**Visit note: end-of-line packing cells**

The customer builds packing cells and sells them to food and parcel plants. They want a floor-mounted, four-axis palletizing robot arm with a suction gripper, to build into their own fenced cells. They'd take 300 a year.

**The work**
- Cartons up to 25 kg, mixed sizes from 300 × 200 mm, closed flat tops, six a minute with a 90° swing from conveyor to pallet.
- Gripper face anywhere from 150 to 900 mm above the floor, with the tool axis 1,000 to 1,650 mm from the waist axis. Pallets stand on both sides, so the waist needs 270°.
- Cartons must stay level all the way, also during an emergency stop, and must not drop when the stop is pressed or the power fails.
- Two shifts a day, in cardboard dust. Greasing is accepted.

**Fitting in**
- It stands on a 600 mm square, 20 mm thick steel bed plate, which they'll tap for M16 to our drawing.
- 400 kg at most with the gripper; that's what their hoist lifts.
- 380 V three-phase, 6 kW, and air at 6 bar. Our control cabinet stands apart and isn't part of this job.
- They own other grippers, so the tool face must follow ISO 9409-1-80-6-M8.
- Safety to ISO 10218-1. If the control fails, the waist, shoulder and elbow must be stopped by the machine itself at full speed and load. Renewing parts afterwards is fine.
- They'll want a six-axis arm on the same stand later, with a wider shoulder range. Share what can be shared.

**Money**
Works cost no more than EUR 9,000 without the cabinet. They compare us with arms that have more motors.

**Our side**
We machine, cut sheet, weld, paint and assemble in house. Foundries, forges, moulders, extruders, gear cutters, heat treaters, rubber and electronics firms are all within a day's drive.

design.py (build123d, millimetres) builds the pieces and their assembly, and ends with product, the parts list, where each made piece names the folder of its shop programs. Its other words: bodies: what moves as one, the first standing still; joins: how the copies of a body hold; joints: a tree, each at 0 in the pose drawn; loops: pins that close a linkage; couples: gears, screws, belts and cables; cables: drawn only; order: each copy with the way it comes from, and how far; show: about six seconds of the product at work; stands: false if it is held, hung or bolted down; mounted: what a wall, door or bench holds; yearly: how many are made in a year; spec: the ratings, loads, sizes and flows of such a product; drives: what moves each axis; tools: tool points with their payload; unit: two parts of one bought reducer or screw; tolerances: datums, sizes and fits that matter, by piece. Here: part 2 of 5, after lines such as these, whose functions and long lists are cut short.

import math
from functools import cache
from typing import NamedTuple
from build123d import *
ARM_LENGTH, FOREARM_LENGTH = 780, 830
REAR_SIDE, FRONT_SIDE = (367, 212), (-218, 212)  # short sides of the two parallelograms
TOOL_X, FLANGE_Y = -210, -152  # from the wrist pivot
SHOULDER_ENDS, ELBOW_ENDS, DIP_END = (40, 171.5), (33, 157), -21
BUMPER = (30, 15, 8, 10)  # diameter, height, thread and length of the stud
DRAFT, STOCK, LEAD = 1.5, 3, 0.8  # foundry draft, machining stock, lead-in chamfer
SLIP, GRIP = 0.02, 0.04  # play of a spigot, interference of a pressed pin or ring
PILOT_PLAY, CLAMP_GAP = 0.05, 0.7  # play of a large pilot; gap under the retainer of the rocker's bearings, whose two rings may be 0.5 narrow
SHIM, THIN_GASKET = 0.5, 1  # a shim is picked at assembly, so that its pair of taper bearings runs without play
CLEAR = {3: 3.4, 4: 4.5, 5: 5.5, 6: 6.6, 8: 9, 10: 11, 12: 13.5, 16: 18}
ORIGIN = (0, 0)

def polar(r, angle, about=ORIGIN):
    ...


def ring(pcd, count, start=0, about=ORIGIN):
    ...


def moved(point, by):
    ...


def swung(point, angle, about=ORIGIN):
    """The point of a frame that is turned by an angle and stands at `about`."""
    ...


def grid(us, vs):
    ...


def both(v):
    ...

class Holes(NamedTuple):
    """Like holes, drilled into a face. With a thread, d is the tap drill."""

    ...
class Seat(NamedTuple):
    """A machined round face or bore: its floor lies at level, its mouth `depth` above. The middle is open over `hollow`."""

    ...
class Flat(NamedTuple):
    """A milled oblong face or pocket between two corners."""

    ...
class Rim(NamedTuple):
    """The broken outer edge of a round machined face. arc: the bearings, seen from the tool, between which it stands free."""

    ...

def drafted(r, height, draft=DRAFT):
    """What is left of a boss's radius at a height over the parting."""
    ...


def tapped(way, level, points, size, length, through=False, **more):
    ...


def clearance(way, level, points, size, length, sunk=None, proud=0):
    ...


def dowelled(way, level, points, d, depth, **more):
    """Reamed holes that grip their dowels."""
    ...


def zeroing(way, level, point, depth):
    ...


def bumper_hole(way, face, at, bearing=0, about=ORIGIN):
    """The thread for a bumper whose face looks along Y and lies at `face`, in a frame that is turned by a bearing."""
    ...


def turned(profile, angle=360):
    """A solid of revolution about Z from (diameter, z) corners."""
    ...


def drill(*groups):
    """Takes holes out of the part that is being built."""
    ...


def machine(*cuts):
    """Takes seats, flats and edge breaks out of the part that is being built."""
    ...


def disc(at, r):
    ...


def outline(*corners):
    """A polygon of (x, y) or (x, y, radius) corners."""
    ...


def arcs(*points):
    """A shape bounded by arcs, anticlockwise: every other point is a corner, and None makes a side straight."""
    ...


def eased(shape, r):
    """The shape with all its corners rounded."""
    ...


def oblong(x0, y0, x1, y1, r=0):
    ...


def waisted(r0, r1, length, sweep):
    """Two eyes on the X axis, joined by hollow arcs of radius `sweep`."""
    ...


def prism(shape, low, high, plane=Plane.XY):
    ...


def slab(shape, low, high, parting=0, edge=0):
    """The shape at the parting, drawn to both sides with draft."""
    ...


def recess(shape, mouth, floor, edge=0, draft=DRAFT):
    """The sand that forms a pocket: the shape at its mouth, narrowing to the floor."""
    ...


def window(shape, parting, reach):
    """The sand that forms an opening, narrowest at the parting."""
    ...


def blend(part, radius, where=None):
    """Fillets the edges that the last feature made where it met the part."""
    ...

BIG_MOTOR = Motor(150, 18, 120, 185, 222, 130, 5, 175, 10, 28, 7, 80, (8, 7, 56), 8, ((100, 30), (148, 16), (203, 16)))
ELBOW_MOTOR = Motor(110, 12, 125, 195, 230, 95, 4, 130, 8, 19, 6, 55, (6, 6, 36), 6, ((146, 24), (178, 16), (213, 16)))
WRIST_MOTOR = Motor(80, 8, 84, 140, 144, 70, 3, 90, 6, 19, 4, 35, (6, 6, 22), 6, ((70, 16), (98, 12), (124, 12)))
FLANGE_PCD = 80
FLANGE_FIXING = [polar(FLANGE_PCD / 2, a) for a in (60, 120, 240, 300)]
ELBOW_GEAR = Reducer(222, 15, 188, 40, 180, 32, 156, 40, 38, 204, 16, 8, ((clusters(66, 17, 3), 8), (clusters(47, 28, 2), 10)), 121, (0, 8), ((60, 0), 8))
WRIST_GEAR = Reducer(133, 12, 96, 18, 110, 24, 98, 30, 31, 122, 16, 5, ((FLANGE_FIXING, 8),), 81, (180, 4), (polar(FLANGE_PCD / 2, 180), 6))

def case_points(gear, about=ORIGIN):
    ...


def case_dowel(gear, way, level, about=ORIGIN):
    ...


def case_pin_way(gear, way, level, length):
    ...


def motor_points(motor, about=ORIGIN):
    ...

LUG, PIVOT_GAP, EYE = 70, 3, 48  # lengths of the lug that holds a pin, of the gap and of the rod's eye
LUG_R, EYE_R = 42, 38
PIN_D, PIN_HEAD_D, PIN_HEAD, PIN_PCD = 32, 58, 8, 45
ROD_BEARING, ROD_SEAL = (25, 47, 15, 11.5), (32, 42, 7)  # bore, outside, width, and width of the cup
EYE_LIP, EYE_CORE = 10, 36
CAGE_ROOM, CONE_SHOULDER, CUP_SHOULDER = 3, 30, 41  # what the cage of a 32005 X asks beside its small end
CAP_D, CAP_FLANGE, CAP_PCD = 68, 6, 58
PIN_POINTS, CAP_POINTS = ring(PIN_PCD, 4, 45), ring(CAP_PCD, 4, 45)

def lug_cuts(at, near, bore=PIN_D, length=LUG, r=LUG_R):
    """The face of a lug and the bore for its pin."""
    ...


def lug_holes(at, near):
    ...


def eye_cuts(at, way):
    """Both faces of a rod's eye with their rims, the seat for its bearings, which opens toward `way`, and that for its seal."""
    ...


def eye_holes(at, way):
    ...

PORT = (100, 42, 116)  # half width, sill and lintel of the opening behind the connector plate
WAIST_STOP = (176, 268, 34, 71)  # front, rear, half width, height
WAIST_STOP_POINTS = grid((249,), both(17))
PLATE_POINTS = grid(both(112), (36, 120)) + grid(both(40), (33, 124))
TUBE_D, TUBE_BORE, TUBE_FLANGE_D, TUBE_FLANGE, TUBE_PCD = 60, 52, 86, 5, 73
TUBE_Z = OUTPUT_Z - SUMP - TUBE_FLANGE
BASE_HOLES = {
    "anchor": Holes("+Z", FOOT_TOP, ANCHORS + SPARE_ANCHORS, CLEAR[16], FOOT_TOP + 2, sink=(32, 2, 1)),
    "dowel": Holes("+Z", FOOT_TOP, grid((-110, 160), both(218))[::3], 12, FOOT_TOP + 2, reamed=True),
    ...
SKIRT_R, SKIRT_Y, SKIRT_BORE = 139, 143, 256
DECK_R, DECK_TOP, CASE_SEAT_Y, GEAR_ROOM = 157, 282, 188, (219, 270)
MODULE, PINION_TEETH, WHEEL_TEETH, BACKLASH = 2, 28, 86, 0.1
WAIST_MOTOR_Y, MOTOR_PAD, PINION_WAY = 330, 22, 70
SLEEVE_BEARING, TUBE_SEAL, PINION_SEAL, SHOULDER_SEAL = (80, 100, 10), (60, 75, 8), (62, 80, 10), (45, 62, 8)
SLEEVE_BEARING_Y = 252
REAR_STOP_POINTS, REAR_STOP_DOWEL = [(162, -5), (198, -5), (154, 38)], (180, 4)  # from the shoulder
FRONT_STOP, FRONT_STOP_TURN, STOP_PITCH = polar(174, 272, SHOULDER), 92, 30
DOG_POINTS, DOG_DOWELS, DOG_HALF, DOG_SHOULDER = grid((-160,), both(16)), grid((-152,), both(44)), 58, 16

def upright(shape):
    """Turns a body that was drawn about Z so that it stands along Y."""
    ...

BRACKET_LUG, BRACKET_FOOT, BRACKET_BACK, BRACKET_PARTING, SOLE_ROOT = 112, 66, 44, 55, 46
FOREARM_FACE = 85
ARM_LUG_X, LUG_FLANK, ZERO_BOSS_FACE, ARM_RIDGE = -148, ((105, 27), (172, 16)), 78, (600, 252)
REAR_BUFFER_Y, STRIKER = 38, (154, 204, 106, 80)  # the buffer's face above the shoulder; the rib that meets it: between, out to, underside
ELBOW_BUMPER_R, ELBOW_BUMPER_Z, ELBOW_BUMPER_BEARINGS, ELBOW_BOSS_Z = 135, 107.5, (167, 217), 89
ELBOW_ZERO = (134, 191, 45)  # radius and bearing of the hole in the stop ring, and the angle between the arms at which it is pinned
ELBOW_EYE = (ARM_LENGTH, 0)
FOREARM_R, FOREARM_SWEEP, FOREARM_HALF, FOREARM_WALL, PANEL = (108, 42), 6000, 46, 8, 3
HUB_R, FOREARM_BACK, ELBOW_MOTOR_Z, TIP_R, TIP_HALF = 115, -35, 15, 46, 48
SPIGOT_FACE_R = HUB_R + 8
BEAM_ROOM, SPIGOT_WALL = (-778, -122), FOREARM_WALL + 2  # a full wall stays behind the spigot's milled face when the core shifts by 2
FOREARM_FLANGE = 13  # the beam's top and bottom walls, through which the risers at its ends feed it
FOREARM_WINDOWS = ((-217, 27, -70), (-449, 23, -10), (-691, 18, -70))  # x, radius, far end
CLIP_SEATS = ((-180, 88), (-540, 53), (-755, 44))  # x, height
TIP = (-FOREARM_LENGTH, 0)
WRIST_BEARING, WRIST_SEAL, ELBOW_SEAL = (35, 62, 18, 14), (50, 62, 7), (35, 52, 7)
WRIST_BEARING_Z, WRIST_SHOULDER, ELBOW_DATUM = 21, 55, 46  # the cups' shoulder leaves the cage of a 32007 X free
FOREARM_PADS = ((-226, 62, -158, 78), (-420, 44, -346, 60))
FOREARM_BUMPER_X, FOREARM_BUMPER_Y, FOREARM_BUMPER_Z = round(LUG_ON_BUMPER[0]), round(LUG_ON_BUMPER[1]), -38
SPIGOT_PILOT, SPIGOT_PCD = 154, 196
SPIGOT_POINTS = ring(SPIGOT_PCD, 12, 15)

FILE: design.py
FOREARM_CUTS = [
    Seat("+Z", FOREARM_FACE, ORIGIN, 2 * HUB_R + 4, STOCK + 1, ELBOW_GEAR.pilot_d - 8),
    Seat("+Z", FOREARM_FACE - ELBOW_GEAR.pilot - 2, ORIGIN, ELBOW_GEAR.pilot_d, ELBOW_GEAR.pilot + 2, 40, True, ELBOW_GEAR.pilot_d - 8),
    Seat("+Z", ELBOW_MOTOR_Z - STOCK - 1, ORIGIN, ELBOW_DATUM, FOREARM_FACE - ELBOW_GEAR.pilot - ELBOW_MOTOR_Z + STOCK - 1, 40, True),  # through, as the datum of the motor's pilot
    Seat("-Z", FOREARM_BACK, ORIGIN, 2 * SPIGOT_FACE_R, STOCK + 1, SPIGOT_PILOT - 8),
    Seat("-Z", ELBOW_MOTOR_Z, ORIGIN, SPIGOT_PILOT, ELBOW_MOTOR_Z - FOREARM_BACK, 40, True, SPIGOT_PILOT - 8),
    Seat("-Z", ELBOW_MOTOR_Z + 5, ORIGIN, ELBOW_MOTOR.pilot, 5, 40, True),
    Seat("-Z", ELBOW_MOTOR_Z + 15, ORIGIN, ELBOW_SEAL[1], 10, ELBOW_DATUM, True),
    *[Seat(way, out * TIP_HALF, TIP, 2 * TIP_R + 4, STOCK + 1, 44) for way, out in (("+Z", 1), ("-Z", -1))],
    *[Seat(way, out * WRIST_BEARING_Z, TIP, WRIST_BEARING[1] - GRIP, TIP_HALF - WRIST_BEARING_Z, 44, True) for way, out in (("+Z", 1), ("-Z", -1))],
    *[Rim(way, out * TIP_HALF, TIP, drafted(TIP_R, TIP_HALF)) for way, out in (("+Z", 1), ("-Z", -1))],
    Rim("+Z", FOREARM_FACE, ORIGIN, drafted(HUB_R, FOREARM_FACE)),
    Rim("-Z", FOREARM_BACK, ORIGIN, drafted(HUB_R, FOREARM_BACK), both(116)),
    Seat("+Z", -WRIST_BEARING_Z - 2, TIP, WRIST_SHOULDER, 2 * WRIST_BEARING_Z + 2, 44, True),  # through, as the datum of the far cup's seat
    Flat("-Z", FOREARM_BUMPER_Z + 18, (FOREARM_BUMPER_X - 32, FOREARM_BUMPER_Y - BUMPER[1]), (FOREARM_BUMPER_X + 32, FOREARM_BUMPER_Y + 16), 35),
]
FOREARM_HOLES = {
    "reducer": tapped("+Z", FOREARM_FACE, case_points(ELBOW_GEAR), 8, 24),
    "clocking": case_dowel(ELBOW_GEAR, "+Z", FOREARM_FACE),
    "bumper": bumper_hole("+Y", FOREARM_BUMPER_Y, (FOREARM_BUMPER_X, FOREARM_BUMPER_Z)),
    "spigot": tapped("-Z", FOREARM_BACK, SPIGOT_POINTS, 6, 16),
    "motor": tapped("-Z", ELBOW_MOTOR_Z, motor_points(ELBOW_MOTOR), 8, 20),
    "clamps": Holes("-Z", -FOREARM_HALF, [(-160, -52), (FOREARM_WINDOWS[1][0], 0)], 8, 2 * FOREARM_HALF),  # for the fixture
    **{name: tapped(way, out * (HUB_R - 1), [(0, FOREARM_FACE - ELBOW_GEAR.pilot - 2)], 6, 9)._replace(depth=24) for name, way, out in (("fill", "+X", 1), ("drain", "-Y", -1))},
    **{f"clip {x}": tapped("+Y", y, [(x, 0)], 6, FOREARM_FLANGE + 4, True) for x, y in CLIP_SEATS},
}


def forearm_plan(inset):
    return Rot(0, 0, 180) * waisted(FOREARM_R[0] - inset, FOREARM_R[1] - inset, FOREARM_LENGTH, FOREARM_SWEEP + inset)


@cache
def forearm_pattern():
    panel = (forearm_plan(11) & oblong(-768, -200, -140, 200)).face()
    with BuildPart() as forearm:
        add(slab(forearm_plan(0), -FOREARM_HALF, FOREARM_HALF, edge=5))
        add([recess(panel.fillet_2d(12, panel.vertices()), way * FOREARM_HALF, way * (FOREARM_HALF - PANEL), draft=40) for way in (1, -1)], mode=Mode.SUBTRACT)
        add(slab(disc(ORIGIN, HUB_R), -FOREARM_HALF - 12, FOREARM_FACE + STOCK))
        blend(forearm, 8)
        add(recess(disc(ORIGIN, HUB_R + 11), -FOREARM_HALF - 14, FOREARM_BACK - STOCK), mode=Mode.SUBTRACT)
        add(slab(disc(TIP, TIP_R), -TIP_HALF - STOCK, TIP_HALF + STOCK))
        add([slab(oblong(x - 13, y - 12, x + 13, y), -12, 12) for x, y in CLIP_SEATS])
        add([recess(oblong(*corners, 5), PANEL - FOREARM_HALF + 1, -FOREARM_HALF - 3, draft=8) for corners in FOREARM_PADS])
        add(recess(oblong(FOREARM_BUMPER_X - 19, FOREARM_BUMPER_Y - 33, FOREARM_BUMPER_X + 19, FOREARM_BUMPER_Y - 11, 5), PANEL - FOREARM_HALF + 1, -TIP_HALF - STOCK, draft=5))
    return forearm.part


@cache
def forearm_cores():
    """The room in the beam with its windows, the hub's two pockets, and the bore of the tip."""
    half = FOREARM_HALF - PANEL - FOREARM_WALL
    room = (forearm_plan(FOREARM_FLANGE) & oblong(BEAM_ROOM[0], -200, BEAM_ROOM[1], 200)).face()
    with BuildPart() as beam:
        add(slab(room.fillet_2d(12, room.vertices()), -half, half, edge=5))
        add(recess(disc(ORIGIN, SPIGOT_FACE_R + SPIGOT_WALL + 1), -FOREARM_HALF, FOREARM_BACK + SPIGOT_WALL, SPIGOT_WALL), mode=Mode.SUBTRACT)
        add(prism(outline((FOREARM_BUMPER_X - 46, 70), (FOREARM_BUMPER_X - 36, 52, 8), (FOREARM_BUMPER_X - 14, 42, 12), (FOREARM_BUMPER_X + 14, 42, 12), (FOREARM_BUMPER_X + 38, 54, 8), (FOREARM_BUMPER_X + 48, 76)), -50, -12), mode=Mode.SUBTRACT)  # behind the bumper
        add([slab(disc((x, 0), r + 1), far, 70) for x, r, far in FOREARM_WINDOWS])
    front, back, floor = ELBOW_GEAR.pilot_d - 2 * STOCK, SPIGOT_PILOT - 2 * STOCK, FOREARM_FACE - ELBOW_GEAR.pilot + 1
    hub = turned([(0, 115), (front - 6, 115), (front, FOREARM_FACE + STOCK), (front, floor), (41, floor), (41, ELBOW_MOTOR_Z - STOCK), (back, ELBOW_MOTOR_Z - STOCK), (back, FOREARM_BACK - STOCK), (back - 6, -75), (0, -75)])
    return beam.part, hub, slab(disc(TIP, 25), -75, 75)


def make_forearm():
    with BuildPart() as forearm:
        add(forearm_pattern())
        add(forearm_cores(), mode=Mode.SUBTRACT)
        machine(*FOREARM_CUTS)
        drill(*FOREARM_HOLES.values())
    return forearm.part


# ---------------------------------------------------------------- rocker (side frame, about the elbow)
ROCKER_BEARING, ROCKER_BEARING_Z = (160, 200, 20), -53
ROCKER_HUB_R, ROCKER_WEB, ROCKER_PARTING = 114, (-90, -57), -66
ROCKER_WEDGE = 2  # degrees: from the front lug the web thickens toward the rear rod, which pulls 80 beside it
ROCKER_FACE = ROCKER_BEARING_Z - 2 * ROCKER_BEARING[2] + CLAMP_GAP
FRONT_LUG, REAR_LUG, REAR_LUG_LENGTH, REAR_LUG_R, STUD_D = -30, -12, 93, 46, 25
OUTER_RETAINER_POINTS, ROCKER_LIP = ring(214, 8, 22.5), 192
ROCKER_CUTS = [
    Seat("+Z", ROCKER_BEARING_Z + 4, ORIGIN, 2 * ROCKER_HUB_R + 4, STOCK + 1, ROCKER_LIP - 10),
    Seat("-Z", ROCKER_FACE, ORIGIN, 2 * ROCKER_HUB_R + 4, STOCK + 1, ROCKER_LIP - 10),
    Seat("-Z", ROCKER_BEARING_Z + 5, ORIGIN, ROCKER_LIP, 45, ROCKER_LIP - 10),
    Seat("-Z", ROCKER_BEARING_Z, ORIGIN, ROCKER_BEARING[1], ROCKER_BEARING_Z - ROCKER_FACE, ROCKER_LIP, True),
    *lug_cuts(FRONT_SIDE, FRONT_LUG),
    Seat("-Z", REAR_LUG - REAR_LUG_LENGTH, REAR_SIDE, 2 * REAR_LUG_R + 6, STOCK + 1),
    *[Rim(way, level, at, drafted(r, level - ROCKER_PARTING), *arc) for way, level, at, r, *arc in (
        ("+Z", ROCKER_BEARING_Z + 4, ORIGIN, ROCKER_HUB_R, (110, 345)), ("-Z", ROCKER_FACE, ORIGIN, ROCKER_HUB_R), ("+Z", FRONT_LUG, FRONT_SIDE, LUG_R + 1),
        ("+Z", REAR_LUG, REAR_SIDE, REAR_LUG_R + 1), ("-Z", REAR_LUG - REAR_LUG_LENGTH, REAR_SIDE, REAR_LUG_R + 1))],
    *lug_cuts(REAR_SIDE, REAR_LUG, STUD_D, REAR_LUG_LENGTH, REAR_LUG_R),
]
ROCKER_HOLES = {"retainer": tapped("-Z", ROCKER_FACE, OUTER_RETAINER_POINTS, 4, 12), "pin": lug_holes(FRONT_SIDE, FRONT_LUG),
                "clamps": Holes("-Z", ROCKER_WEB[0], [(-138, 104), (286, 215)], 6.6, 54)}  # for the fixture


def rocker_plan():
    return eased(arcs((378, 253), (90, 299), (-226, 249), None, (-244, 186), (-166, 108), (-96, -4), None, (94, -14), (222, 130), (372, 171), None), 12)


def rocker_opening():
    with BuildSketch() as opening:
        add(outline((-172, 203, 42), (20, 235, 600), (190, 235, 44), (190, 168, 36), (60, 70), (-72, 70)))
        add(disc(ORIGIN, ROCKER_HUB_R + 14), mode=Mode.SUBTRACT)
        fillet(opening.vertices().filter_by(lambda v: v.Y < 125), 22)
    return opening.sketch


@cache
def rocker_pattern():
    far, near = ROCKER_WEB
    panel = outline((-164, 218, 6), (-162, 252, 14), (80, 303, 1100), (312, 263, 22), (312, 178, 22), (196, 138, 240), (124, 58, 5), (108, 90, 5), (201, 160, 46), (201, 246, 55), (20, 246, 610))
    with BuildPart() as rocker:
        add(slab(rocker_plan(), far, REAR_LUG - 12, ROCKER_PARTING))
        add(window(rocker_opening(), ROCKER_PARTING, 45), mode=Mode.SUBTRACT)
        split(bisect_by=Plane((*FRONT_SIDE, near), z_dir=(-math.tan(math.radians(ROCKER_WEDGE)), 0, 1)), keep=Keep.BOTTOM)
        fillet(rocker.faces().sort_by(SortBy.AREA)[-2:].edges(), 5)
        add([recess(shape, far, far + 5, draft=25) for shape in (panel, outline((-188, 166, 5), (-106, 62, 5), (-92, 82, 5), (-168, 172, 5)))], mode=Mode.SUBTRACT)
        add(slab(disc(ORIGIN, ROCKER_HUB_R), ROCKER_FACE - STOCK, ROCKER_BEARING_Z + 4 + STOCK, ROCKER_PARTING))
        add(window(disc(ORIGIN, ROCKER_LIP / 2 - 2), ROCKER_PARTING, 40), mode=Mode.SUBTRACT)
        add(slab(disc(FRONT_SIDE, LUG_R + 1), FRONT_LUG - LUG, FRONT_LUG + STOCK, ROCKER_PARTING))
        blend(rocker, 4)
        add(slab(disc(REAR_SIDE, REAR_LUG_R + 1), REAR_LUG - REAR_LUG_LENGTH - STOCK, REAR_LUG + STOCK, ROCKER_PARTING))
        blend(rocker, 4)
    return rocker.part


def rocker_cores():
    return [slab(disc(at, d / 2 - 2), -135, 20, ROCKER_PARTING) for at, d in ((FRONT_SIDE, PIN_D), (REAR_SIDE, STUD_D))]


def make_rocker():
    with BuildPart() as rocker:
        add(rocker_pattern())
        add(rocker_cores(), mode=Mode.SUBTRACT)
        machine(*ROCKER_CUTS)
        drill(*ROCKER_HOLES.values())
    return rocker.part


# ---------------------------------------------------------------- levelling rods (about their first eye and their middle plane)
REAR_ROD_Z = BRACKET_LUG - LUG - PIVOT_GAP - EYE / 2
UPPER_ROD_Z = FRONT_LUG - LUG - PIVOT_GAP - EYE / 2
REAR_EYES, UPPER_EYES = ((ORIGIN, "-Z"), (ELBOW_EYE, "+Z")), ((ORIGIN, "-Z"), (TIP, "-Z"))
REAR_ROD_CUTS, UPPER_ROD_CUTS = ([c for eye in eyes for c in eye_cuts(*eye)] for eyes in (REAR_EYES, UPPER_EYES))
REAR_CLAMPS = Holes("+Z", 13, [(72, -66), (700, -28)], 5, 28)  # for the fixture
UPPER_CLAMPS = Holes("+Z", 9, [(-64, 24), (-764, 11)], 5, 20)  # for the fixture
REAR_ROD_HOLES, UPPER_ROD_HOLES = ([eye_holes(*eye) for eye in eyes] for eyes in (REAR_EYES, UPPER_EYES))


def eye_core(at):
    return slab(disc(at, EYE_CORE / 2 + 1), -EYE, EYE)


def rod_eye(at):
    return slab(disc(at, EYE_R), -EYE / 2 - STOCK, EYE / 2 + STOCK)


@cache
def rear_rod_pattern():
    with BuildPart() as rod:
        add(slab(outline((21, 21), (224, -172, 150), (771, 23), (789, -23), (206, -259, 190), (-21, -21)), -13, 13, edge=3))
        panel = outline((46, -17, 8), (222, -184, 160), (728, -3, 6), (739, -33, 6), (208, -247, 180), (19, -47, 8))
        add([recess(panel, way * 13, way * 8, draft=40) for way in (1, -1)], mode=Mode.SUBTRACT)
        for at, _ in REAR_EYES:
            add(rod_eye(at))
            blend(rod, 4)
    return rod.part


def make_rear_rod():
    with BuildPart() as rod:
        add(rear_rod_pattern())
        add([eye_core(at) for at, _ in REAR_EYES], mode=Mode.SUBTRACT)
        machine(*REAR_ROD_CUTS)
        drill(REAR_CLAMPS, *REAR_ROD_HOLES)
    return rod.part


@cache
def upper_rod_pattern():
    with BuildPart() as rod:
        add(slab(outline((9, 26), (-236, 113, 70), (-834, 30), (-826, -30), (-240, 65, 40), (-10, -28)), -9, 9, edge=3))
        for at, _ in UPPER_EYES:
            add(rod_eye(at))
            blend(rod, 4)
    return rod.part


def make_upper_rod():
    with BuildPart() as rod:
        add(upper_rod_pattern())
        add([eye_core(at) for at, _ in UPPER_EYES], mode=Mode.SUBTRACT)
        machine(*UPPER_ROD_CUTS)
        drill(UPPER_CLAMPS, *UPPER_ROD_HOLES)
    return rod.part


# ---------------------------------------------------------------- wrist housing (side frame, about the wrist pivot)
CRADLE_R, CRADLE_X, CRADLE_WALL = 80, -215, 10
CRADLE_BOTTOM, CRADLE_FLOOR, CRADLE_RIM = -98, -76, -12
CHEEK_R, CHEEK = 47, (51, 84)
JOURNAL_D, WRIST_CAP_D, WRIST_CAP, WRIST_CAP_PCD = 50, 76, 7, 63
WRIST_CAP_POINTS = ring(WRIST_CAP_PCD, 6, 30)
ADAPTER_D = 108
TOOL_AXIS = (TOOL_X, 0)
TOOL_ZERO, TOOL_GREASE_Y, HOSE_CLIP_AT = (82, 30), -84, (-72, -4)  # the zeroing hole, from the tool's axis
WRIST_CUTS = [
    Seat("-Y", CRADLE_BOTTOM, TOOL_AXIS, 140, 6, ADAPTER_D - 8),
    Seat("-Y", CRADLE_FLOOR + 2, TOOL_AXIS, ADAPTER_D, CRADLE_FLOOR + 2 - CRADLE_BOTTOM, ADAPTER_D - 8, True),
    Seat("+Z", CHEEK[1], ORIGIN, 2 * CHEEK_R + 4, STOCK + 1),
    Seat("-Z", -CHEEK[1], ORIGIN, 2 * CHEEK_R + 4, STOCK + 1),
    Seat("+Z", CHEEK[0] - 2, ORIGIN, JOURNAL_D, CHEEK[1] - CHEEK[0] + 2, 0, True),
    Seat("-Z", 2 - CHEEK[0], ORIGIN, JOURNAL_D, CHEEK[1] - CHEEK[0] + 2, 0, True),
    Seat("-Z", FRONT_LUG - LUG, FRONT_SIDE, 2 * LUG_R + 8, STOCK + 1),
    *lug_cuts(FRONT_SIDE, FRONT_LUG),
    *[Rim(way, out * CHEEK[1], ORIGIN, drafted(CHEEK_R + 2, CHEEK[1])) for way, out in (("+Z", 1), ("-Z", -1))],
    Rim("+Z", FRONT_LUG, FRONT_SIDE, LUG_R + 1),
    Rim("-Z", FRONT_LUG - LUG, FRONT_SIDE, drafted(LUG_R + 2, FRONT_LUG - LUG)),
]
WRIST_HOLES = {
    "near cap": tapped("+Z", CHEEK[1], WRIST_CAP_POINTS, 5, 14),
    "far cap": tapped("-Z", -CHEEK[1], WRIST_CAP_POINTS, 5, 14),
    "pin": lug_holes(FRONT_SIDE, FRONT_LUG),
    "reducer": tapped("-Y", CRADLE_BOTTOM, case_points(WRIST_GEAR, TOOL_AXIS), 5, 15),
    "clamps": Holes("-Z", -CRADLE_R, [(-243, 56), (-96, 36)], 6.6, 22),  # for the fixture
    "clocking": case_dowel(WRIST_GEAR, "-Y", CRADLE_BOTTOM, TOOL_AXIS),
    "zero": zeroing("-Y", CRADLE_BOTTOM - 3, moved(TOOL_ZERO, TOOL_AXIS), 30),  # with the gripper adapter's, when that lies along the arm; also drains the cradle
    "grease": Holes("-Z", -CRADLE_R, [(TOOL_X, TOOL_GREASE_Y)], 11, 30),  # the way to the adapter's grease inlet
    "clip": tapped("+Z", CRADLE_R, [HOSE_CLIP_AT], 6, CRADLE_WALL, True),
}


def cradle_plan(r, low, high):
    """The U of the cradle seen from above, between two heights."""
    return upright(prism(disc((CRADLE_X, 0), r) + oblong(CRADLE_X, -r, 80, r), low, high))


def horn_front(inset):
    """The leaning front edge of the horn, from the lug down to the rim."""
    return [(FRONT_SIDE[0] - 38 + inset, FRONT_SIDE[1] + 4), (inset - 286, 120, 300), (inset - 300, CRADLE_RIM)]


@cache
def wrist_pattern():
    x, y = FRONT_SIDE
    side = outline((-310, CRADLE_BOTTOM - 3), (-112, CRADLE_BOTTOM - 3, 20), (14, -42), (10, 40), (-40, 40, 30), (x + 30, y + 22), *horn_front(0))
    with BuildPart() as wrist:
        add(slab(side, -CRADLE_R - 5, CRADLE_R + 5))
        add(cradle_plan(CRADLE_R, -150, 300), mode=Mode.INTERSECT)
        fillet(wrist.edges().filter_by(lambda e: e.bounding_box().max.Y < -40 and e.bounding_box().size.X > 3 and abs(e.center().Z) > 20), 4)
        add(slab(disc(ORIGIN, CHEEK_R + 2), -CHEEK[1] - STOCK, CHEEK[1] + STOCK))
        add(slab(disc(FRONT_SIDE, LUG_R + 2), FRONT_LUG - LUG - STOCK, 5))
    return wrist.part


@cache
def wrist_print():
    """The block of sand that fills the open side above the rim."""
    return slab(outline((-325, CRADLE_RIM), (-120, CRADLE_RIM, 40), (-36, 40, 30), (0, 44), (0, 70), (-190, 290), (-325, 290)), -CRADLE_R + CRADLE_WALL, CRADLE_R + 25)


@cache
def wrist_core():
    """The room in the cradle and between its cheeks, with the horn's rib, gusset and lug left standing."""
    inner, (x, y) = CRADLE_R - CRADLE_WALL, FRONT_SIDE
    with BuildPart() as core:
        add(cradle_plan(inner, CRADLE_FLOOR, 60) & slab(outline((-300, CRADLE_FLOOR - 5), (-116, CRADLE_FLOOR - 5), (-62, -52), (-50, -75), (75, -75), (75, 65), (-300, 65)), -90, 90))
        add(wrist_print())
        add(Pos(TOOL_X, 0) * upright(turned([(0, -135), (80, -135), (ADAPTER_D - 2 * STOCK, -125), (ADAPTER_D - 2 * STOCK, CRADLE_FLOOR + 1), (0, CRADLE_FLOOR + 1)])))
        gusset = prism(outline((CRADLE_RIM - 1, 12), (y - 20, -42), (y - 20, -90), (CRADLE_RIM - 1, -90)), -330, CRADLE_X, Plane.YZ)
        add(gusset - (cradle_plan(inner, -100, 300) & prism(outline(*horn_front(CRADLE_WALL), (-290, -50), (0, -50), (0, y + 4)), -90, 90)), mode=Mode.SUBTRACT)
        add(slab(outline((-224, -16, 28), (-116, -16, 24), (-116, 30, 30), (-224, 160, 26)), -CRADLE_R - 25, 5))
        add(prism(outline((x + 10, y + 30), (x - 2, y + 18), (-42, 14), (-20, 40)), -90, -inner + 14), mode=Mode.SUBTRACT)
        add(prism(disc(FRONT_SIDE, LUG_R + 1), -90, FRONT_LUG + STOCK), mode=Mode.SUBTRACT)
        add(recess(disc(FRONT_SIDE, PIN_D / 2 - 2), FRONT_LUG + 10, FRONT_LUG - LUG - 25))
        add([prism(disc(ORIGIN, CHEEK_R), *sorted((way * CHEEK[0], way * 110))) for way in (1, -1)], mode=Mode.SUBTRACT)
    return core.part


def make_wrist_housing():
    with BuildPart() as wrist:
        add(wrist_pattern())
        add(wrist_core(), mode=Mode.SUBTRACT)
        machine(*WRIST_CUTS)
        drill(*WRIST_HOLES.values())
    return wrist.part


# ---------------------------------------------------------------- waist gears and guard tube
PRESSURE_ANGLE = 20
WHEEL_Y, WHEEL_FACE, WHEEL_PCD = 224, 20, 98
PINION_Y, PINION_FACE, PINION_NECK, PINION_NECK_D, PINION_POCKET = 223, 22, 62, 48, (38, 26)
PINION_LENGTH = WAIST_MOTOR_Y - BIG_MOTOR.shoulder - PINION_Y
KEYWAY_TO = BIG_MOTOR.shaft / 2 + 3.3
WHEEL_HOLES = clearance("+Z", WHEEL_FACE, ring(WHEEL_PCD, 6), 6, WHEEL_FACE)
WHEEL_HUB = (86, SLEEVE_BEARING_Y - WHEEL_Y)  # the shoulder of the sleeve bearing's inner ring
TUBE_BUSH = (48, 20, 4)  # bore, length in the tube, height of the rounded lip
TUBE_LENGTH = DECK_TOP + 1 - TUBE_BUSH[2] - TUBE_Z
TUBE_HOLES = Holes("+Z", TUBE_FLANGE, BASE_HOLES["tube"].points, CLEAR[4], TUBE_FLANGE + 2, cone=9.2)


def tip_diameter(teeth):
    return MODULE * (teeth + 2)


def gear_outline(teeth):
    """Involute teeth, one of them on the X axis."""
    pitch_r, alpha = MODULE * teeth / 2, math.radians(PRESSURE_ANGLE)
    base_r, root_r, tip_r = pitch_r * math.cos(alpha), pitch_r - 1.25 * MODULE, tip_diameter(teeth) / 2

    def half_width(r):
        a = math.acos(min(base_r / r, 1))
        return math.degrees((math.pi * MODULE / 2 - BACKLASH) / (2 * pitch_r) + math.tan(alpha) - alpha - math.tan(a) + a)

    low, foot = root_r + 0.35 * MODULE, math.degrees(0.3 * MODULE / root_r)
    flank = [(root_r, half_width(low) + foot), (root_r + 0.1 * MODULE, half_width(low) + 0.3 * foot), *((r, half_width(r)) for r in (low + (tip_r - low) * k / 4 for k in range(5)))]
    with BuildSketch() as sketch:
        with BuildLine():
            for k in range(teeth):
                rise, fall = ([polar(r, 360 * k / teeth + way * a) for r, a in flank] for way in (-1, 1))
                Spline(rise)
                RadiusArc(rise[-1], fall[-1], -tip_r)
                Spline(fall[::-1])
                RadiusArc(fall[0], polar(root_r, 360 * (k + 1) / teeth - flank[0][1]), -root_r)
        make_face()
    return sketch.sketch


def make_centre_gear():
    bore = SLEEVE_BEARING[0]
    with BuildPart() as gear:
        extrude(gear_outline(WHEEL_TEETH), WHEEL_FACE, dir=(0, 0, 1))
        add(prism(disc(ORIGIN, WHEEL_HUB[0] / 2), WHEEL_FACE, WHEEL_HUB[1]))
        add(turned([(0, 0), (bore + 2 * LEAD, 0), (bore, LEAD), (bore, WHEEL_HUB[1]), (0, WHEEL_HUB[1])]), mode=Mode.SUBTRACT)
        drill(WHEEL_HOLES)
    return gear.part


def make_waist_pinion():
    pocket_d, pocket = PINION_POCKET
    land, shaft = PINION_SEAL[0], BIG_MOTOR.shaft
    with BuildPart() as pinion:
        extrude(gear_outline(PINION_TEETH), PINION_FACE, dir=(0, 0, 1))
        add(turned([(0, PINION_FACE), (PINION_NECK_D, PINION_FACE), (PINION_NECK_D, PINION_NECK), (land - 2, PINION_NECK), (land, PINION_NECK + 3), (land, PINION_LENGTH), (0, PINION_LENGTH)]))
        add(turned([(0, 0), (pocket_d, 0), (pocket_d, pocket), (shaft, pocket), (shaft, PINION_LENGTH - LEAD), (shaft + 2 * LEAD, PINION_LENGTH), (0, PINION_LENGTH)]), mode=Mode.SUBTRACT)
        add(prism(oblong(0, -BIG_MOTOR.key[0] / 2, KEYWAY_TO, BIG_MOTOR.key[0] / 2), pocket, PINION_LENGTH), mode=Mode.SUBTRACT)
    return pinion.part


TUBE_SIDE = [(TUBE_D - 2, TUBE_LENGTH), (TUBE_D, TUBE_LENGTH - 3), (TUBE_D, TUBE_FLANGE), (TUBE_FLANGE_D - 0.1, TUBE_FLANGE), (TUBE_FLANGE_D - 0.1, 0)]


def make_guard_tube():
    with BuildPart() as tube:
        add(turned([*TUBE_SIDE, (TUBE_BORE + 3, 0), (TUBE_BORE, 1.5), (TUBE_BORE, TUBE_LENGTH - 1.5), (TUBE_BORE + 3, TUBE_LENGTH)]))
        drill(TUBE_HOLES)
    return tube.part


def tube_gasket_shape():
    return pierced(washer_shape(TUBE_BORE + 5, TUBE_FLANGE_D - 1), (TUBE_HOLES.points, CLEAR[4]))


def make_tube_gasket():
    return plate(tube_gasket_shape(), THIN_GASKET)


# ---------------------------------------------------------------- pins, shafts and caps: sides run from the free end to the head
BEARING_AT = LUG + PIVOT_GAP + EYE_LIP
NUT_AT = BEARING_AT + 2 * ROD_BEARING[2]
LOCK_NUT, FINE_PITCH, NUT_SPACER, PIN_END = (25, 38, 7), 1.5, 4, 12.5
STUD_THREAD, STUD_END = 20, 26

def nut_end(start):
    """Thread, relief, bearing seat and shoulder of a pin whose seat starts at `start`, up to the seal's land."""
    d, cones = ROD_BEARING[0], start + 2 * ROD_BEARING[2]
    nut = cones + NUT_SPACER
    return [(d - 2.4, cones + PIN_END), (d, cones + PIN_END - 1.2), (d, nut + 0.5), (d - 2.4, nut + 0.5), (d - 2.4, nut - 2.5), (d, nut - 2.5), (d, start),
            (CONE_SHOULDER, start), (CONE_SHOULDER, start - 1.5), (PIN_D - SLIP, start - CAGE_ROOM)]


PIN_SIDE = [*nut_end(BEARING_AT), (PIN_D - SLIP, 0), (PIN_HEAD_D, 0), (PIN_HEAD_D, 1 - PIN_HEAD), (PIN_HEAD_D - 2, -PIN_HEAD)]
PIN_HOLES = clearance("-Z", -PIN_HEAD, PIN_POINTS, 5, PIN_HEAD, 5)
COLLAR = PIVOT_GAP + EYE_LIP
STUD_SIDE = [*nut_end(COLLAR), (PIN_D - SLIP, 0), (STUD_D + GRIP, 0), (STUD_D + GRIP, 5 - REAR_LUG_LENGTH), (STUD_D - 2, 4 - REAR_LUG_LENGTH),
             (STUD_THREAD - 3.6, 4 - REAR_LUG_LENGTH), (STUD_THREAD - 3.6, -1 - REAR_LUG_LENGTH), (STUD_THREAD, -1 - REAR_LUG_LENGTH), (STUD_THREAD, 2 - REAR_LUG_LENGTH - STUD_END), (STUD_THREAD - 4, -REAR_LUG_LENGTH - STUD_END)]
CUP_DEPTH = EYE - EYE_LIP - 2 * ROD_BEARING[2]
CAP_SPIGOT, CAP_DOME, CAP_ROOM = CUP_DEPTH - SHIM, (44, 13), (CUP_SHOULDER - 1, 5.5)
CAP_SIDE = [(ROD_BEARING[1] - 1.2, -CAP_SPIGOT), (ROD_BEARING[1] - 0.05, 0.6 - CAP_SPIGOT), (ROD_BEARING[1] - 0.05, 0), (CAP_D, 0), (CAP_D, CAP_FLANGE - 1), (CAP_D - 2, CAP_FLANGE), (CAP_DOME[0], CAP_FLANGE),
            (CAP_DOME[0], CAP_DOME[1] - 1), (CAP_DOME[0] - 2, CAP_DOME[1])]
CAP_HOLES = [clearance("+Z", CAP_FLANGE, CAP_POINTS, 4, CAP_FLANGE, 4), tapped("+Z", CAP_DOME[1], [ORIGIN], 6, CAP_DOME[1] - CAP_ROOM[1], True)]
CONE_Z = WRIST_BEARING_Z + WRIST_BEARING[2]  # outer faces of the wrist's bearings
SHAFT_END = 4 - CHEEK[1]
SLEEVE_Z = CONE_Z + SHIM
HEAD_RIM = [(JOURNAL_D - SLIP, CHEEK[1]), (WRIST_CAP_D, CHEEK[1]), (WRIST_CAP_D, CHEEK[1] + WRIST_CAP - 1), (WRIST_CAP_D - 2, CHEEK[1] + WRIST_CAP)]
HEAD_SIDE, SLEEVE_SIDE = ([(JOURNAL_D - 2, z), (JOURNAL_D - SLIP, z + 1.5), *HEAD_RIM] for z in (CONE_Z, SLEEVE_Z))
SHAFT_SIDE = [(WRIST_BEARING[0] - 2, SHAFT_END), (WRIST_BEARING[0], SHAFT_END + 1.5), (WRIST_BEARING[0], CONE_Z), *HEAD_SIDE]
WRIST_CAP_HOLES = clearance("+Z", CHEEK[1] + WRIST_CAP, WRIST_CAP_POINTS, 5, WRIST_CAP, 5)
SHAFT_HOLES = [WRIST_CAP_HOLES, tapped("-Z", SHAFT_END, [ORIGIN], 8, 22), tapped("+Z", CHEEK[1] + WRIST_CAP, [ORIGIN], 6, 10)]
SLEEVE_BORE = WRIST_BEARING[0] + 0.03
END_CAP_HOLES = [WRIST_CAP_HOLES, Holes("+Z", CHEEK[1] + WRIST_CAP, [ORIGIN], CLEAR[8], 14), tapped("+Z", CHEEK[1] + WRIST_CAP, ring(WRIST_CAP_PCD, 2), 5, WRIST_CAP, True)]  # the last two jack the cap out


def closed(side):
    return [(0, side[0][1]), *side, (0, side[-1][1])]


def make_rod_pin():
    with BuildPart() as pin:
        add(turned(closed(PIN_SIDE)))
        drill(PIN_HOLES)
    return pin.part


def make_rear_pin():
    with BuildPart() as pin:
        add(turned(closed(STUD_SIDE)))
    return pin.part


def make_rod_cap():
    with BuildPart() as cap:
        add(turned([(0, CAP_ROOM[1]), (CAP_ROOM[0], CAP_ROOM[1]), (CAP_ROOM[0], -CAP_SPIGOT), *CAP_SIDE, (0, CAP_DOME[1])]))
        drill(*CAP_HOLES)
    return cap.part


def make_wrist_shaft():
    with BuildPart() as shaft:
        add(turned(closed(SHAFT_SIDE)))
        drill(*SHAFT_HOLES)
    return shaft.part


def make_wrist_cap():
    with BuildPart() as cap:
        add(turned([(0, 1 - SHAFT_END), (SLEEVE_BORE, 1 - SHAFT_END), (SLEEVE_BORE, SLEEVE_Z + LEAD), (SLEEVE_BORE + 2 * LEAD, SLEEVE_Z), *SLEEVE_SIDE, (0, SLEEVE_SIDE[-1][1])]))
        drill(*END_CAP_HOLES)
    return cap.part


# ---------------------------------------------------------------- rocker spigot and retainers, from the forearm's far face outward
SPIGOT_BORE, SPIGOT_FLANGE, SPIGOT_FLANGE_D, SPIGOT_NOSE = 146, 11, 214, 5
RING_NUT, RING_PITCH, RETAINER, OUTER_RETAINER = (ROCKER_BEARING[0], 184, 10), 1.5, 6, (188, 226)
SPIGOT_SHOULDER, SPIGOT_SEAT = FOREARM_BACK - ROCKER_BEARING_Z, FOREARM_BACK - ROCKER_BEARING_Z + 2 * ROCKER_BEARING[2]
SPIGOT_LENGTH, SPIGOT_RELIEF = SPIGOT_SEAT + RING_NUT[2], (RING_NUT[0] - 2.4, SPIGOT_SEAT - 2, SPIGOT_SEAT + 1)
SPIGOT_SIDE = [(RING_NUT[0] - 2, SPIGOT_LENGTH), (RING_NUT[0], SPIGOT_LENGTH - 1), (RING_NUT[0], SPIGOT_RELIEF[2]), (SPIGOT_RELIEF[0], SPIGOT_RELIEF[2]), SPIGOT_RELIEF[:2], (RING_NUT[0], SPIGOT_RELIEF[1]),
               (RING_NUT[0], SPIGOT_SHOULDER), (170, SPIGOT_SHOULDER), (170, SPIGOT_FLANGE), (SPIGOT_FLANGE_D, SPIGOT_FLANGE),
               (SPIGOT_FLANGE_D, 0), (SPIGOT_PILOT - 2 * PILOT_PLAY, 0), (SPIGOT_PILOT - 2 * PILOT_PLAY, LEAD - SPIGOT_NOSE), (SPIGOT_PILOT - 2, -SPIGOT_NOSE)]
SPIGOT_HOLES = clearance("+Z", SPIGOT_FLANGE, SPIGOT_POINTS, 6, SPIGOT_FLANGE, 6.5)
RING_NUT_SIDE = [(RING_NUT[1] - 2, RING_NUT[2]), (RING_NUT[1], RING_NUT[2] - 1), (RING_NUT[1], 0)]
RING_NUT_HOLES = Holes("+Z", RING_NUT[2], ring(172, 4, 45), 5, 5)  # for a pin spanner; the nut is set with thread lock
OUTER_RETAINER_HOLES = Holes("+Z", RETAINER, OUTER_RETAINER_POINTS, CLEAR[4], RETAINER + 2, cone=9.2)


def make_rocker_spigot():
    with BuildPart() as spigot:
        add(turned([(SPIGOT_BORE, SPIGOT_LENGTH), *SPIGOT_SIDE, (SPIGOT_BORE, -SPIGOT_NOSE)]))
        drill(SPIGOT_HOLES)
    return spigot.part


def make_ring_nut():
    with BuildPart() as nut:
        add(turned([(RING_NUT[0], RING_NUT[2]), *RING_NUT_SIDE, (RING_NUT[0], 0)]))
        drill(RING_NUT_HOLES)
    return nut.part


def plate(shape, thickness, *holes):
    with BuildPart() as part:
        extrude(shape, thickness, dir=(0, 0, 1))
        drill(*holes)
    return part.part


def washer_shape(bore, outside):
    return disc(ORIGIN, outside / 2) - disc(ORIGIN, bore / 2)


def make_outer_retainer():
    return plate(washer_shape(*OUTER_RETAINER), RETAINER, OUTER_RETAINER_HOLES)


STOP_RING, STOP_RING_LUG, STOP_RING_REACH = 15, 132, 150  # thickness; bearing of the lug that only the six-axis sister arm uses
STOP_RING_FLANKS = [(bearing + end, side) for bearing, end, side in zip(ELBOW_BUMPER_BEARINGS, ELBOW_ENDS, (-1, 1))]  # of the two lugs that meet the bumpers
STOP_RING_HOLES = [clearance("+Z", STOP_RING, case_points(ELBOW_GEAR), 8, STOP_RING, 8.5)._replace(sink=(14, 8.5, 0)), tapped("+Z", STOP_RING, [polar(130, STOP_RING_LUG)], 8, STOP_RING, True),
                   case_pin_way(ELBOW_GEAR, "+Z", STOP_RING, STOP_RING), zeroing("+Z", STOP_RING, polar(*ELBOW_ZERO[:2]), STOP_RING + 2)]


def stop_ring_shape():
    with BuildSketch() as sketch:
        Circle(HUB_R - 2)
        add(Rot(0, 0, STOP_RING_LUG) * outline((100, -32), (STOP_RING_REACH, -16, 6), (STOP_RING_REACH, 16, 6), (100, 32)))
        add([Rot(0, 0, flank) * outline((80, 0), (STOP_RING_REACH, 0, 2), (STOP_RING_REACH - 4, side * 32, 6), (80, side * 58)) for flank, side in STOP_RING_FLANKS])
        fillet(sketch.vertices().filter_by(lambda v: abs(math.hypot(v.X, v.Y) - HUB_R + 2) < 0.1 and math.dist((v.X, v.Y), (HUB_R - 2, 0)) > 0.1), 6)
        Circle(ELBOW_GEAR.nose_d / 2 + 1, mode=Mode.SUBTRACT)
    return sketch.sketch


def make_elbow_stop_ring():
    return plate(stop_ring_shape(), STOP_RING, *STOP_RING_HOLES)


# ---------------------------------------------------------------- wrist motor adapter and tool flange (Z up)
ADAPTER_FLANGE, ADAPTER_LENGTH, TOOL_SEAL = 10, 42, (28, 42, 7)
TOOL_SEAT_Y = CRADLE_BOTTOM - ADAPTER_FLANGE
ADAPTER_SIDE = [(ADAPTER_D - 2, ADAPTER_LENGTH), (ADAPTER_D - PILOT_PLAY, ADAPTER_LENGTH - 1.5), (ADAPTER_D - PILOT_PLAY, ADAPTER_FLANGE), (WRIST_GEAR.flange_d, ADAPTER_FLANGE), (WRIST_GEAR.flange_d, 0)]
ADAPTER_BELOW = [(WRIST_GEAR.pilot_d + 2 * LEAD, 0), (WRIST_GEAR.pilot_d, LEAD), (WRIST_GEAR.pilot_d, WRIST_GEAR.pilot + 1), (32, WRIST_GEAR.pilot + 1)]
ADAPTER_ABOVE = [(WRIST_MOTOR.pilot + 2 * LEAD, ADAPTER_LENGTH), (WRIST_MOTOR.pilot, ADAPTER_LENGTH - LEAD), (WRIST_MOTOR.pilot, ADAPTER_LENGTH - 4), (TOOL_SEAL[1] + 2 * LEAD, ADAPTER_LENGTH - 4),
                 (TOOL_SEAL[1], ADAPTER_LENGTH - 4 - LEAD), (TOOL_SEAL[1], ADAPTER_LENGTH - 13), (32, ADAPTER_LENGTH - 13)]
ADAPTER_HOLES = [clearance("-Z", 0, case_points(WRIST_GEAR), 5, ADAPTER_FLANGE), tapped("+Z", ADAPTER_LENGTH, motor_points(WRIST_MOTOR), 6, 15),
                 tapped("+Z", ADAPTER_LENGTH, grid((0,), both(45.5)), 6, 9)._replace(depth=ADAPTER_LENGTH - WRIST_GEAR.pilot - 1),  # grease ways
                 tapped("+Y", ADAPTER_D / 2, [(0, TOOL_GREASE_Y - TOOL_SEAT_Y)], 6, 11)._replace(depth=13), case_pin_way(WRIST_GEAR, "-Z", 0, ADAPTER_FLANGE)]
FLANGE_D, FLANGE_FACE, FLANGE_BORE, FLANGE_RIM = 108, (100, 10), 50, 3  # ISO 9409-1-80-6-M8, with diameter and length of the face; the wider rim behind it closes round the reducer's output
FLANGE_WEB = TOOL_SEAT_Y - WRIST_GEAR.output - FLANGE_Y
FLANGE_POINTS, DOWELS = ring(FLANGE_PCD, 6, 30), ((polar(FLANGE_PCD / 2, 0), 8), WRIST_GEAR.output_pin)
FLANGE_ABOVE = [(WRIST_GEAR.output_d + 0.03 + 2 * LEAD, FLANGE_WEB + FLANGE_RIM), (WRIST_GEAR.output_d + 0.03, FLANGE_WEB + FLANGE_RIM - LEAD), (WRIST_GEAR.output_d + 0.03, FLANGE_WEB), (0, FLANGE_WEB)]
FLANGE_BELOW = [(FLANGE_BORE + 2 * LEAD, 0), (FLANGE_BORE, LEAD), (FLANGE_BORE, 6), (0, 6)]
FLANGE_HOLES = [clearance("-Z", 0, FLANGE_FIXING, 8, FLANGE_WEB, 8.5)._replace(sink=(14, 8.5, 0)), tapped("-Z", 0, FLANGE_POINTS, 8, FLANGE_WEB, True)._replace(depth=FLANGE_WEB + 5),
                Holes("-Z", 0, [DOWELS[0][0]], DOWELS[0][1] + SLIP, FLANGE_WEB + 2, reamed=True),
                Holes("-Z", 0, [DOWELS[1][0]], DOWELS[1][1] - SLIP, FLANGE_WEB + 2, sink=(DOWELS[1][1] + SLIP, FLANGE_WEB / 2, 0), reamed=True)]  # grips the flange's own dowel; the gripper's pin slides in below it


def make_wrist_motor_adapter():
    with BuildPart() as adapter:
        add(turned([*ADAPTER_SIDE, *ADAPTER_BELOW, *reversed(ADAPTER_ABOVE)]))
        drill(*ADAPTER_HOLES)
    return adapter.part


def make_tool_flange():
    face_d, face = FLANGE_FACE
    with BuildPart() as flange:
        add(turned([(FLANGE_D, FLANGE_WEB + FLANGE_RIM), (FLANGE_D, face + 1), (FLANGE_D - 2, face), (face_d, face), (face_d, 1), (face_d - 2, 0), *FLANGE_BELOW, *reversed(FLANGE_ABOVE)]))
        drill(*FLANGE_HOLES)
    return flange.part


# ---------------------------------------------------------------- stops and buffers
# A stop bears one crash at full speed, reach and load; its buffers and screws, class 12.9, are renewed after it.
# Waist: 590 J, taken in 16 of the buffer's 29 at up to 120 kN; the base's roof then carries 175 MPa of the iron's 320.
# Shoulder, forward: 240 J and as much again from gravity, taken in half of the buffer's 54 at up to 45 kN; the arm's weight alone presses it with 7 MPa. Backward: 170 J.
# Elbow: 80 J, at up to 50 kN on the stop ring. Forearm, up: the same 80 J and the drive's peak put 25 kN into the rear rod, which then carries 215 MPa and its bracket 230; the rocker's worst notch 155, of the A356's 165.
# The front stop serves the wider range of the six-axis sister arm, whose turret this is.
BUFFER, BUFFER_PITCH = (46, 50, 20), 26
BUFFER_SLEEVE, SLEEVE_RIM = (8, 4), (13, 1.5)  # the screws clamp these steel sleeves, not the buffer, and leave it 11 of stroke
BUFFER_HOLES = Holes("+Z", BUFFER[2], grid((0,), both(BUFFER_PITCH / 2)), BUFFER_SLEEVE[0] - 0.2, BUFFER[2] + 2, sink=(SLEEVE_RIM[0] + 0.5, BUFFER[2] - BUFFER_SLEEVE[1], 0))


def buffer_holes(way, level, at):
    return tapped(way, level, [moved(at, p) for p in BUFFER_HOLES.points], 6, 9)


# The waist's two buffers lie on both sides of a web. Steel plates spread the dog's blow over them, and are screwed to two spacers
STOP_WEB, STOP_SOLE, STOP_BODY = (11, 230, 7), 17, 57  # half thickness, root and root radius of the web; heights of the sole and of the body behind the web
WAIST_BUFFER, BUFFER_PLATE, SPACER_D = 29, 5, 10
WAIST_BUFFER_AT = (WAIST_STOP[0] + BUFFER[0] / 2, WAIST_STOP[3] - BUFFER[1] / 2)
SPACER_LENGTH = 2 * (STOP_WEB[0] + WAIST_BUFFER)
SPACER_HOLES = [tapped(way, level, [ORIGIN], 6, 14) for way, level in (("-Z", 0), ("+Z", SPACER_LENGTH))]
WAIST_BUFFER_HOLES = Holes("+Z", WAIST_BUFFER, BUFFER_HOLES.points, SPACER_D, WAIST_BUFFER + 2)
BUFFER_PLATE_HOLES = Holes("+Z", BUFFER_PLATE, BUFFER_HOLES.points, CLEAR[6], BUFFER_PLATE + 2, cone=13.6)
WAIST_STOP_CUTS = [*[Flat("+Z", STOP_SOLE, (WAIST_STOP[0] - 16, y - 20), (STOP_WEB[1], y + 20), WAIST_STOP[3] - STOP_SOLE, STOP_WEB[2]) for y in both(STOP_WEB[0] + 20)],
                   Flat("+Z", STOP_BODY, (STOP_WEB[1] - STOP_WEB[2], -WAIST_STOP[2] - 16), (WAIST_STOP[1] + 16, WAIST_STOP[2] + 16), WAIST_STOP[3] - STOP_BODY)]
WAIST_STOP_HOLES = [clearance("+Z", STOP_BODY, WAIST_STOP_POINTS, 16, STOP_BODY, 17),
                    Holes("+Y", STOP_WEB[0], [moved(WAIST_BUFFER_AT, p) for p in BUFFER_HOLES.points], SPACER_D + 0.5, 2 * STOP_WEB[0] + 2)]
DOG_HEIGHT, DOG_BODY, DOG_NOSE = 44, (SKIRT_R + 3, WAIST_STOP[0] - 3), (212, 14, 21)  # inner face and outer radius; reach, and half widths of neck and tip
DOG_HOLES = [clearance("-Z", 0, [(-x, y) for x, y in DOG_POINTS], 12, DOG_HEIGHT, 14.5),
             dowelled("-Z", 0, [(-x, y) for x, y in DOG_DOWELS], 12, DOG_HEIGHT)]  # they leave the shop at 10.2, and are drilled on into the turret and reamed once the dog is screwed on
FRONT_BLOCK = (58, 32, 52)
FRONT_BUFFER_AT = (0, FRONT_BLOCK[2] - BUFFER[1] / 2)
FRONT_STOP_HOLES = [clearance("+Z", FRONT_BLOCK[2], grid(both(STOP_PITCH / 2), (0,)), 10, FRONT_BLOCK[2], 22), buffer_holes("+Y", FRONT_BLOCK[1] / 2, FRONT_BUFFER_AT)]
# The rear stop is drawn about the shoulder. Behind the arm its foot runs on upward, and a post on it backs the long buffer that the arm's lug meets
REAR_BLOCK, REAR_SIDE_X = (147, -23, 216, REAR_BUFFER_Y - BUFFER[2]), 175  # corners; the side that clears the lug's tip
REAR_POST = ((169, 54), (156, 82), (119, 82), (131, 54))
REAR_STOP_LEVELS = (47, 87)
REAR_BUFFER_AT = (REAR_BLOCK[2] - BUFFER[0] / 2, REAR_STOP_LEVELS[1] - BUFFER[1] / 2)
SHOULDER_BUFFER = REAR_STOP_LEVELS[1] - REAR_STOP_LEVELS[0]
SHOULDER_BUFFER_X, SHOULDER_BUFFER_AT = (123, 168), (150, SHOULDER_BUFFER / 2)
LUG_SLOPE = math.degrees(math.atan2(LUG_FLANK[1][1] - LUG_FLANK[0][1], LUG_FLANK[1][0] - LUG_FLANK[0][0]))
LUG_ROOT, LUG_BEARING = swung(LUG_FLANK[0], SHOULDER_ENDS[1] - 180), SHOULDER_ENDS[1] - 180 + LUG_SLOPE  # the lug's flank at the shoulder's forward end
REAR_STOP_HOLES = {
    "foot": clearance("+Z", REAR_STOP_LEVELS[0], REAR_STOP_POINTS[::2], 12, REAR_STOP_LEVELS[0], REAR_STOP_LEVELS[0] - 28),
    "block": clearance("+Z", REAR_STOP_LEVELS[1], REAR_STOP_POINTS[1:2], 12, REAR_STOP_LEVELS[1], REAR_STOP_LEVELS[1] - 28),
    "dowel": Holes("-Z", 0, [REAR_STOP_DOWEL], 16 + SLIP, 18, reamed=True),
    "buffer": buffer_holes("+Y", REAR_BLOCK[3], REAR_BUFFER_AT),
    "shoulder buffer": tapped("-Y", REAR_POST[0][1], [moved(SHOULDER_BUFFER_AT, (0, REAR_STOP_LEVELS[0]))], 6, 9),
}
SHOULDER_BUFFER_STEP = Flat("+Z", SHOULDER_BUFFER - 11, (SHOULDER_BUFFER_X[0] - 16, -16), (143, REAR_POST[0][1] + 16), 11)  # clears the root of the arm's beam
SHOULDER_BUFFER_HOLES = Holes("-Y", -10, [SHOULDER_BUFFER_AT], BUFFER_HOLES.d, REAR_POST[0][1] + 12, sink=(BUFFER_HOLES.sink[0], REAR_POST[0][1] + 10 - BUFFER_SLEEVE[1], 0))


def buffer_shape():
    return centred(BUFFER[:2], 3)


def make_buffer():
    return plate(buffer_shape(), BUFFER[2], BUFFER_HOLES)


def make_buffer_sleeve():
    (d, length), (rim_d, rim) = BUFFER_SLEEVE, SLEEVE_RIM
    return turned([(6.4, -length), (d, -length), (d, 0), (rim_d, 0), (rim_d, rim), (6.4, rim)])


def make_waist_buffer():
    return plate(buffer_shape(), WAIST_BUFFER, WAIST_BUFFER_HOLES)


def make_buffer_plate():
    return plate(buffer_shape(), BUFFER_PLATE, BUFFER_PLATE_HOLES)


def make_buffer_spacer():
    return plate(disc(ORIGIN, SPACER_D / 2), SPACER_LENGTH, *SPACER_HOLES)


def shoulder_buffer_shape():
    """Its slanted end lies flat on the lug at the shoulder's forward end."""
    inner, outer = ((x, LUG_ROOT[1] + (x - LUG_ROOT[0]) * math.tan(math.radians(LUG_BEARING)), 2) for x in SHOULDER_BUFFER_X)
    return outline(inner, outer, (outer[0], REAR_POST[0][1], 2), (*REAR_POST[3], 2))


def make_shoulder_buffer():
    with BuildPart() as buffer:
        extrude(shoulder_buffer_shape(), SHOULDER_BUFFER, dir=(0, 0, 1))
        machine(SHOULDER_BUFFER_STEP)
        drill(SHOULDER_BUFFER_HOLES)
    return buffer.part


def waist_stop_shape():
    front, rear, half, _ = WAIST_STOP
    return outline((front, -half, 3), (rear, -half, 7), (rear, half, 7), (front, half, 3))


def make_waist_stop():
    with BuildPart() as stop:
        extrude(waist_stop_shape(), WAIST_STOP[3], dir=(0, 0, 1))
        machine(*WAIST_STOP_CUTS)
        drill(*WAIST_STOP_HOLES)
    return stop.part


def front_stop_shape():
    return centred(FRONT_BLOCK[:2], 3)


def make_front_stop():
    return plate(front_stop_shape(), FRONT_BLOCK[2], *FRONT_STOP_HOLES)


def rear_stop_shapes(corner=0):
    """Foot, block and post; corner: the radius beside the buffer's seat."""
    (x0, y0, x1, y1), post = REAR_BLOCK, [(*p, 2) for p in REAR_POST]
    foot = outline((x0, y0, 3), (x1, y0, 3), (x1, y1, 3), (post[0][0], y1, corner), *post[:3], (140, 33, 60))
    return foot, oblong(REAR_SIDE_X, y0, x1, y1, 3), outline(*post)


def make_rear_stop():
    foot, *upper = rear_stop_shapes()
    with BuildPart() as stop:
        extrude(foot, REAR_STOP_LEVELS[0], dir=(0, 0, 1))
        add([prism(shape, *REAR_STOP_LEVELS) for shape in upper])
        drill(*REAR_STOP_HOLES.values())
    return stop.part


def dog_shape():
    """The body keeps inside the stop's front; the flared nose lands on the buffers."""
    (inner, outer), (reach, neck, tip) = DOG_BODY, DOG_NOSE
    with BuildSketch() as dog:
        add(oblong(inner, -DOG_HALF, reach, DOG_HALF, 2) & disc(ORIGIN, outer))
        add(outline((outer - 6, -neck + 1), (reach, -tip, 3), (reach, tip, 3), (outer - 6, neck - 1)))
        fillet(dog.vertices().filter_by(lambda v: abs(math.hypot(v.X, v.Y) - outer) < 0.1), 6.5)
    return dog.sketch


def make_waist_dog():
    return plate(dog_shape(), DOG_HEIGHT, *DOG_HOLES)


# ---------------------------------------------------------------- connector plate, battery cover and board (X across the base, Y up)
PLATE_SHEET, GASKET = 4, 2
PLATE = (121, 26, 131)  # half width, lower and upper edge
POWER_SOCKET, SIGNAL_SOCKET = ((18, 79), 44, 40), ((70, 91), 38, 35)  # place, shell, screw pitch
AIR_INLET, EARTH, AIR_THREAD = (65, 56), (88, 54), 16
HATCH_AT, HATCH, COVER, COVER_SHEET = (-57, 79), (76, 66), (96, 80), 2
COVER_POINTS = grid(both(43), both(34))
BOARD, BOARD_CORNER, BOARD_THICKNESS, BOARD_POINTS, STANDOFF = (72, 62), 2, 1.6, grid(both(31), both(26)), 10


def socket_points(socket):
    return [moved(socket[0], p) for p in grid(both(socket[2] / 2), both(socket[2] / 2))]


def centred(size, r, at=ORIGIN):
    return oblong(at[0] - size[0] / 2, at[1] - size[1] / 2, at[0] + size[0] / 2, at[1] + size[1] / 2, r)


def pierced(shape, *groups):
    """The shape less round holes, given as (points, diameter)."""
    with BuildSketch() as sketch:
        add(shape)
        for points, d in groups:
            with Locations(points):
                Circle(d / 2, mode=Mode.SUBTRACT)
    return sketch.sketch


PLATE_HOLES = [tapped("+Z", PLATE_SHEET, socket_points(POWER_SOCKET) + socket_points(SIGNAL_SOCKET) + [moved(HATCH_AT, p) for p in COVER_POINTS], 4, PLATE_SHEET, True), tapped("+Z", PLATE_SHEET, [EARTH], 5, PLATE_SHEET, True)]


def connector_plate_shape():
    blank = oblong(-PLATE[0], PLATE[1], PLATE[0], PLATE[2], 6) - centred(HATCH, 4, HATCH_AT)
    return pierced(blank, (PLATE_POINTS, CLEAR[5]), *[([at], d + 0.6) for at, d, _ in (POWER_SOCKET, SIGNAL_SOCKET)], ([AIR_INLET], AIR_THREAD + 0.5))


def make_connector_plate():
    return plate(connector_plate_shape(), PLATE_SHEET, *PLATE_HOLES)


def plate_gasket_shape():
    return pierced(oblong(-PLATE[0], PLATE[1], PLATE[0], PLATE[2], 6) - oblong(-PORT[0] - 4, PORT[1] - 3, PORT[0] + 4, PORT[2] + 2, 3), (PLATE_POINTS, CLEAR[5]))


def make_plate_gasket():
    return plate(plate_gasket_shape(), GASKET)


def battery_cover_shape():
    return pierced(centred(COVER, 5), (COVER_POINTS, CLEAR[4]))


def cover_gasket_shape():
    return battery_cover_shape() - centred(HATCH, 4)


def make_cover_gasket():
    return plate(cover_gasket_shape(), THIN_GASKET)


COVER_HOLES = Holes("+Z", COVER_SHEET, BOARD_POINTS, 4.2, COVER_SHEET + 2, reamed=True)


def make_battery_cover():
    return plate(battery_cover_shape(), COVER_SHEET, COVER_HOLES)


CELL_HOLDERS = grid((-26,), (12.5, -5.5))  # the plus pins


def make_battery_board():
    pegs = [moved(holder, peg) for holder, peg in grid(CELL_HOLDERS, ((2.75, 6), (49.25, -6)))]
    return plate(pierced(centred(BOARD, BOARD_CORNER), (BOARD_POINTS, 3.2), (pegs, 2.6)), BOARD_THICKNESS)
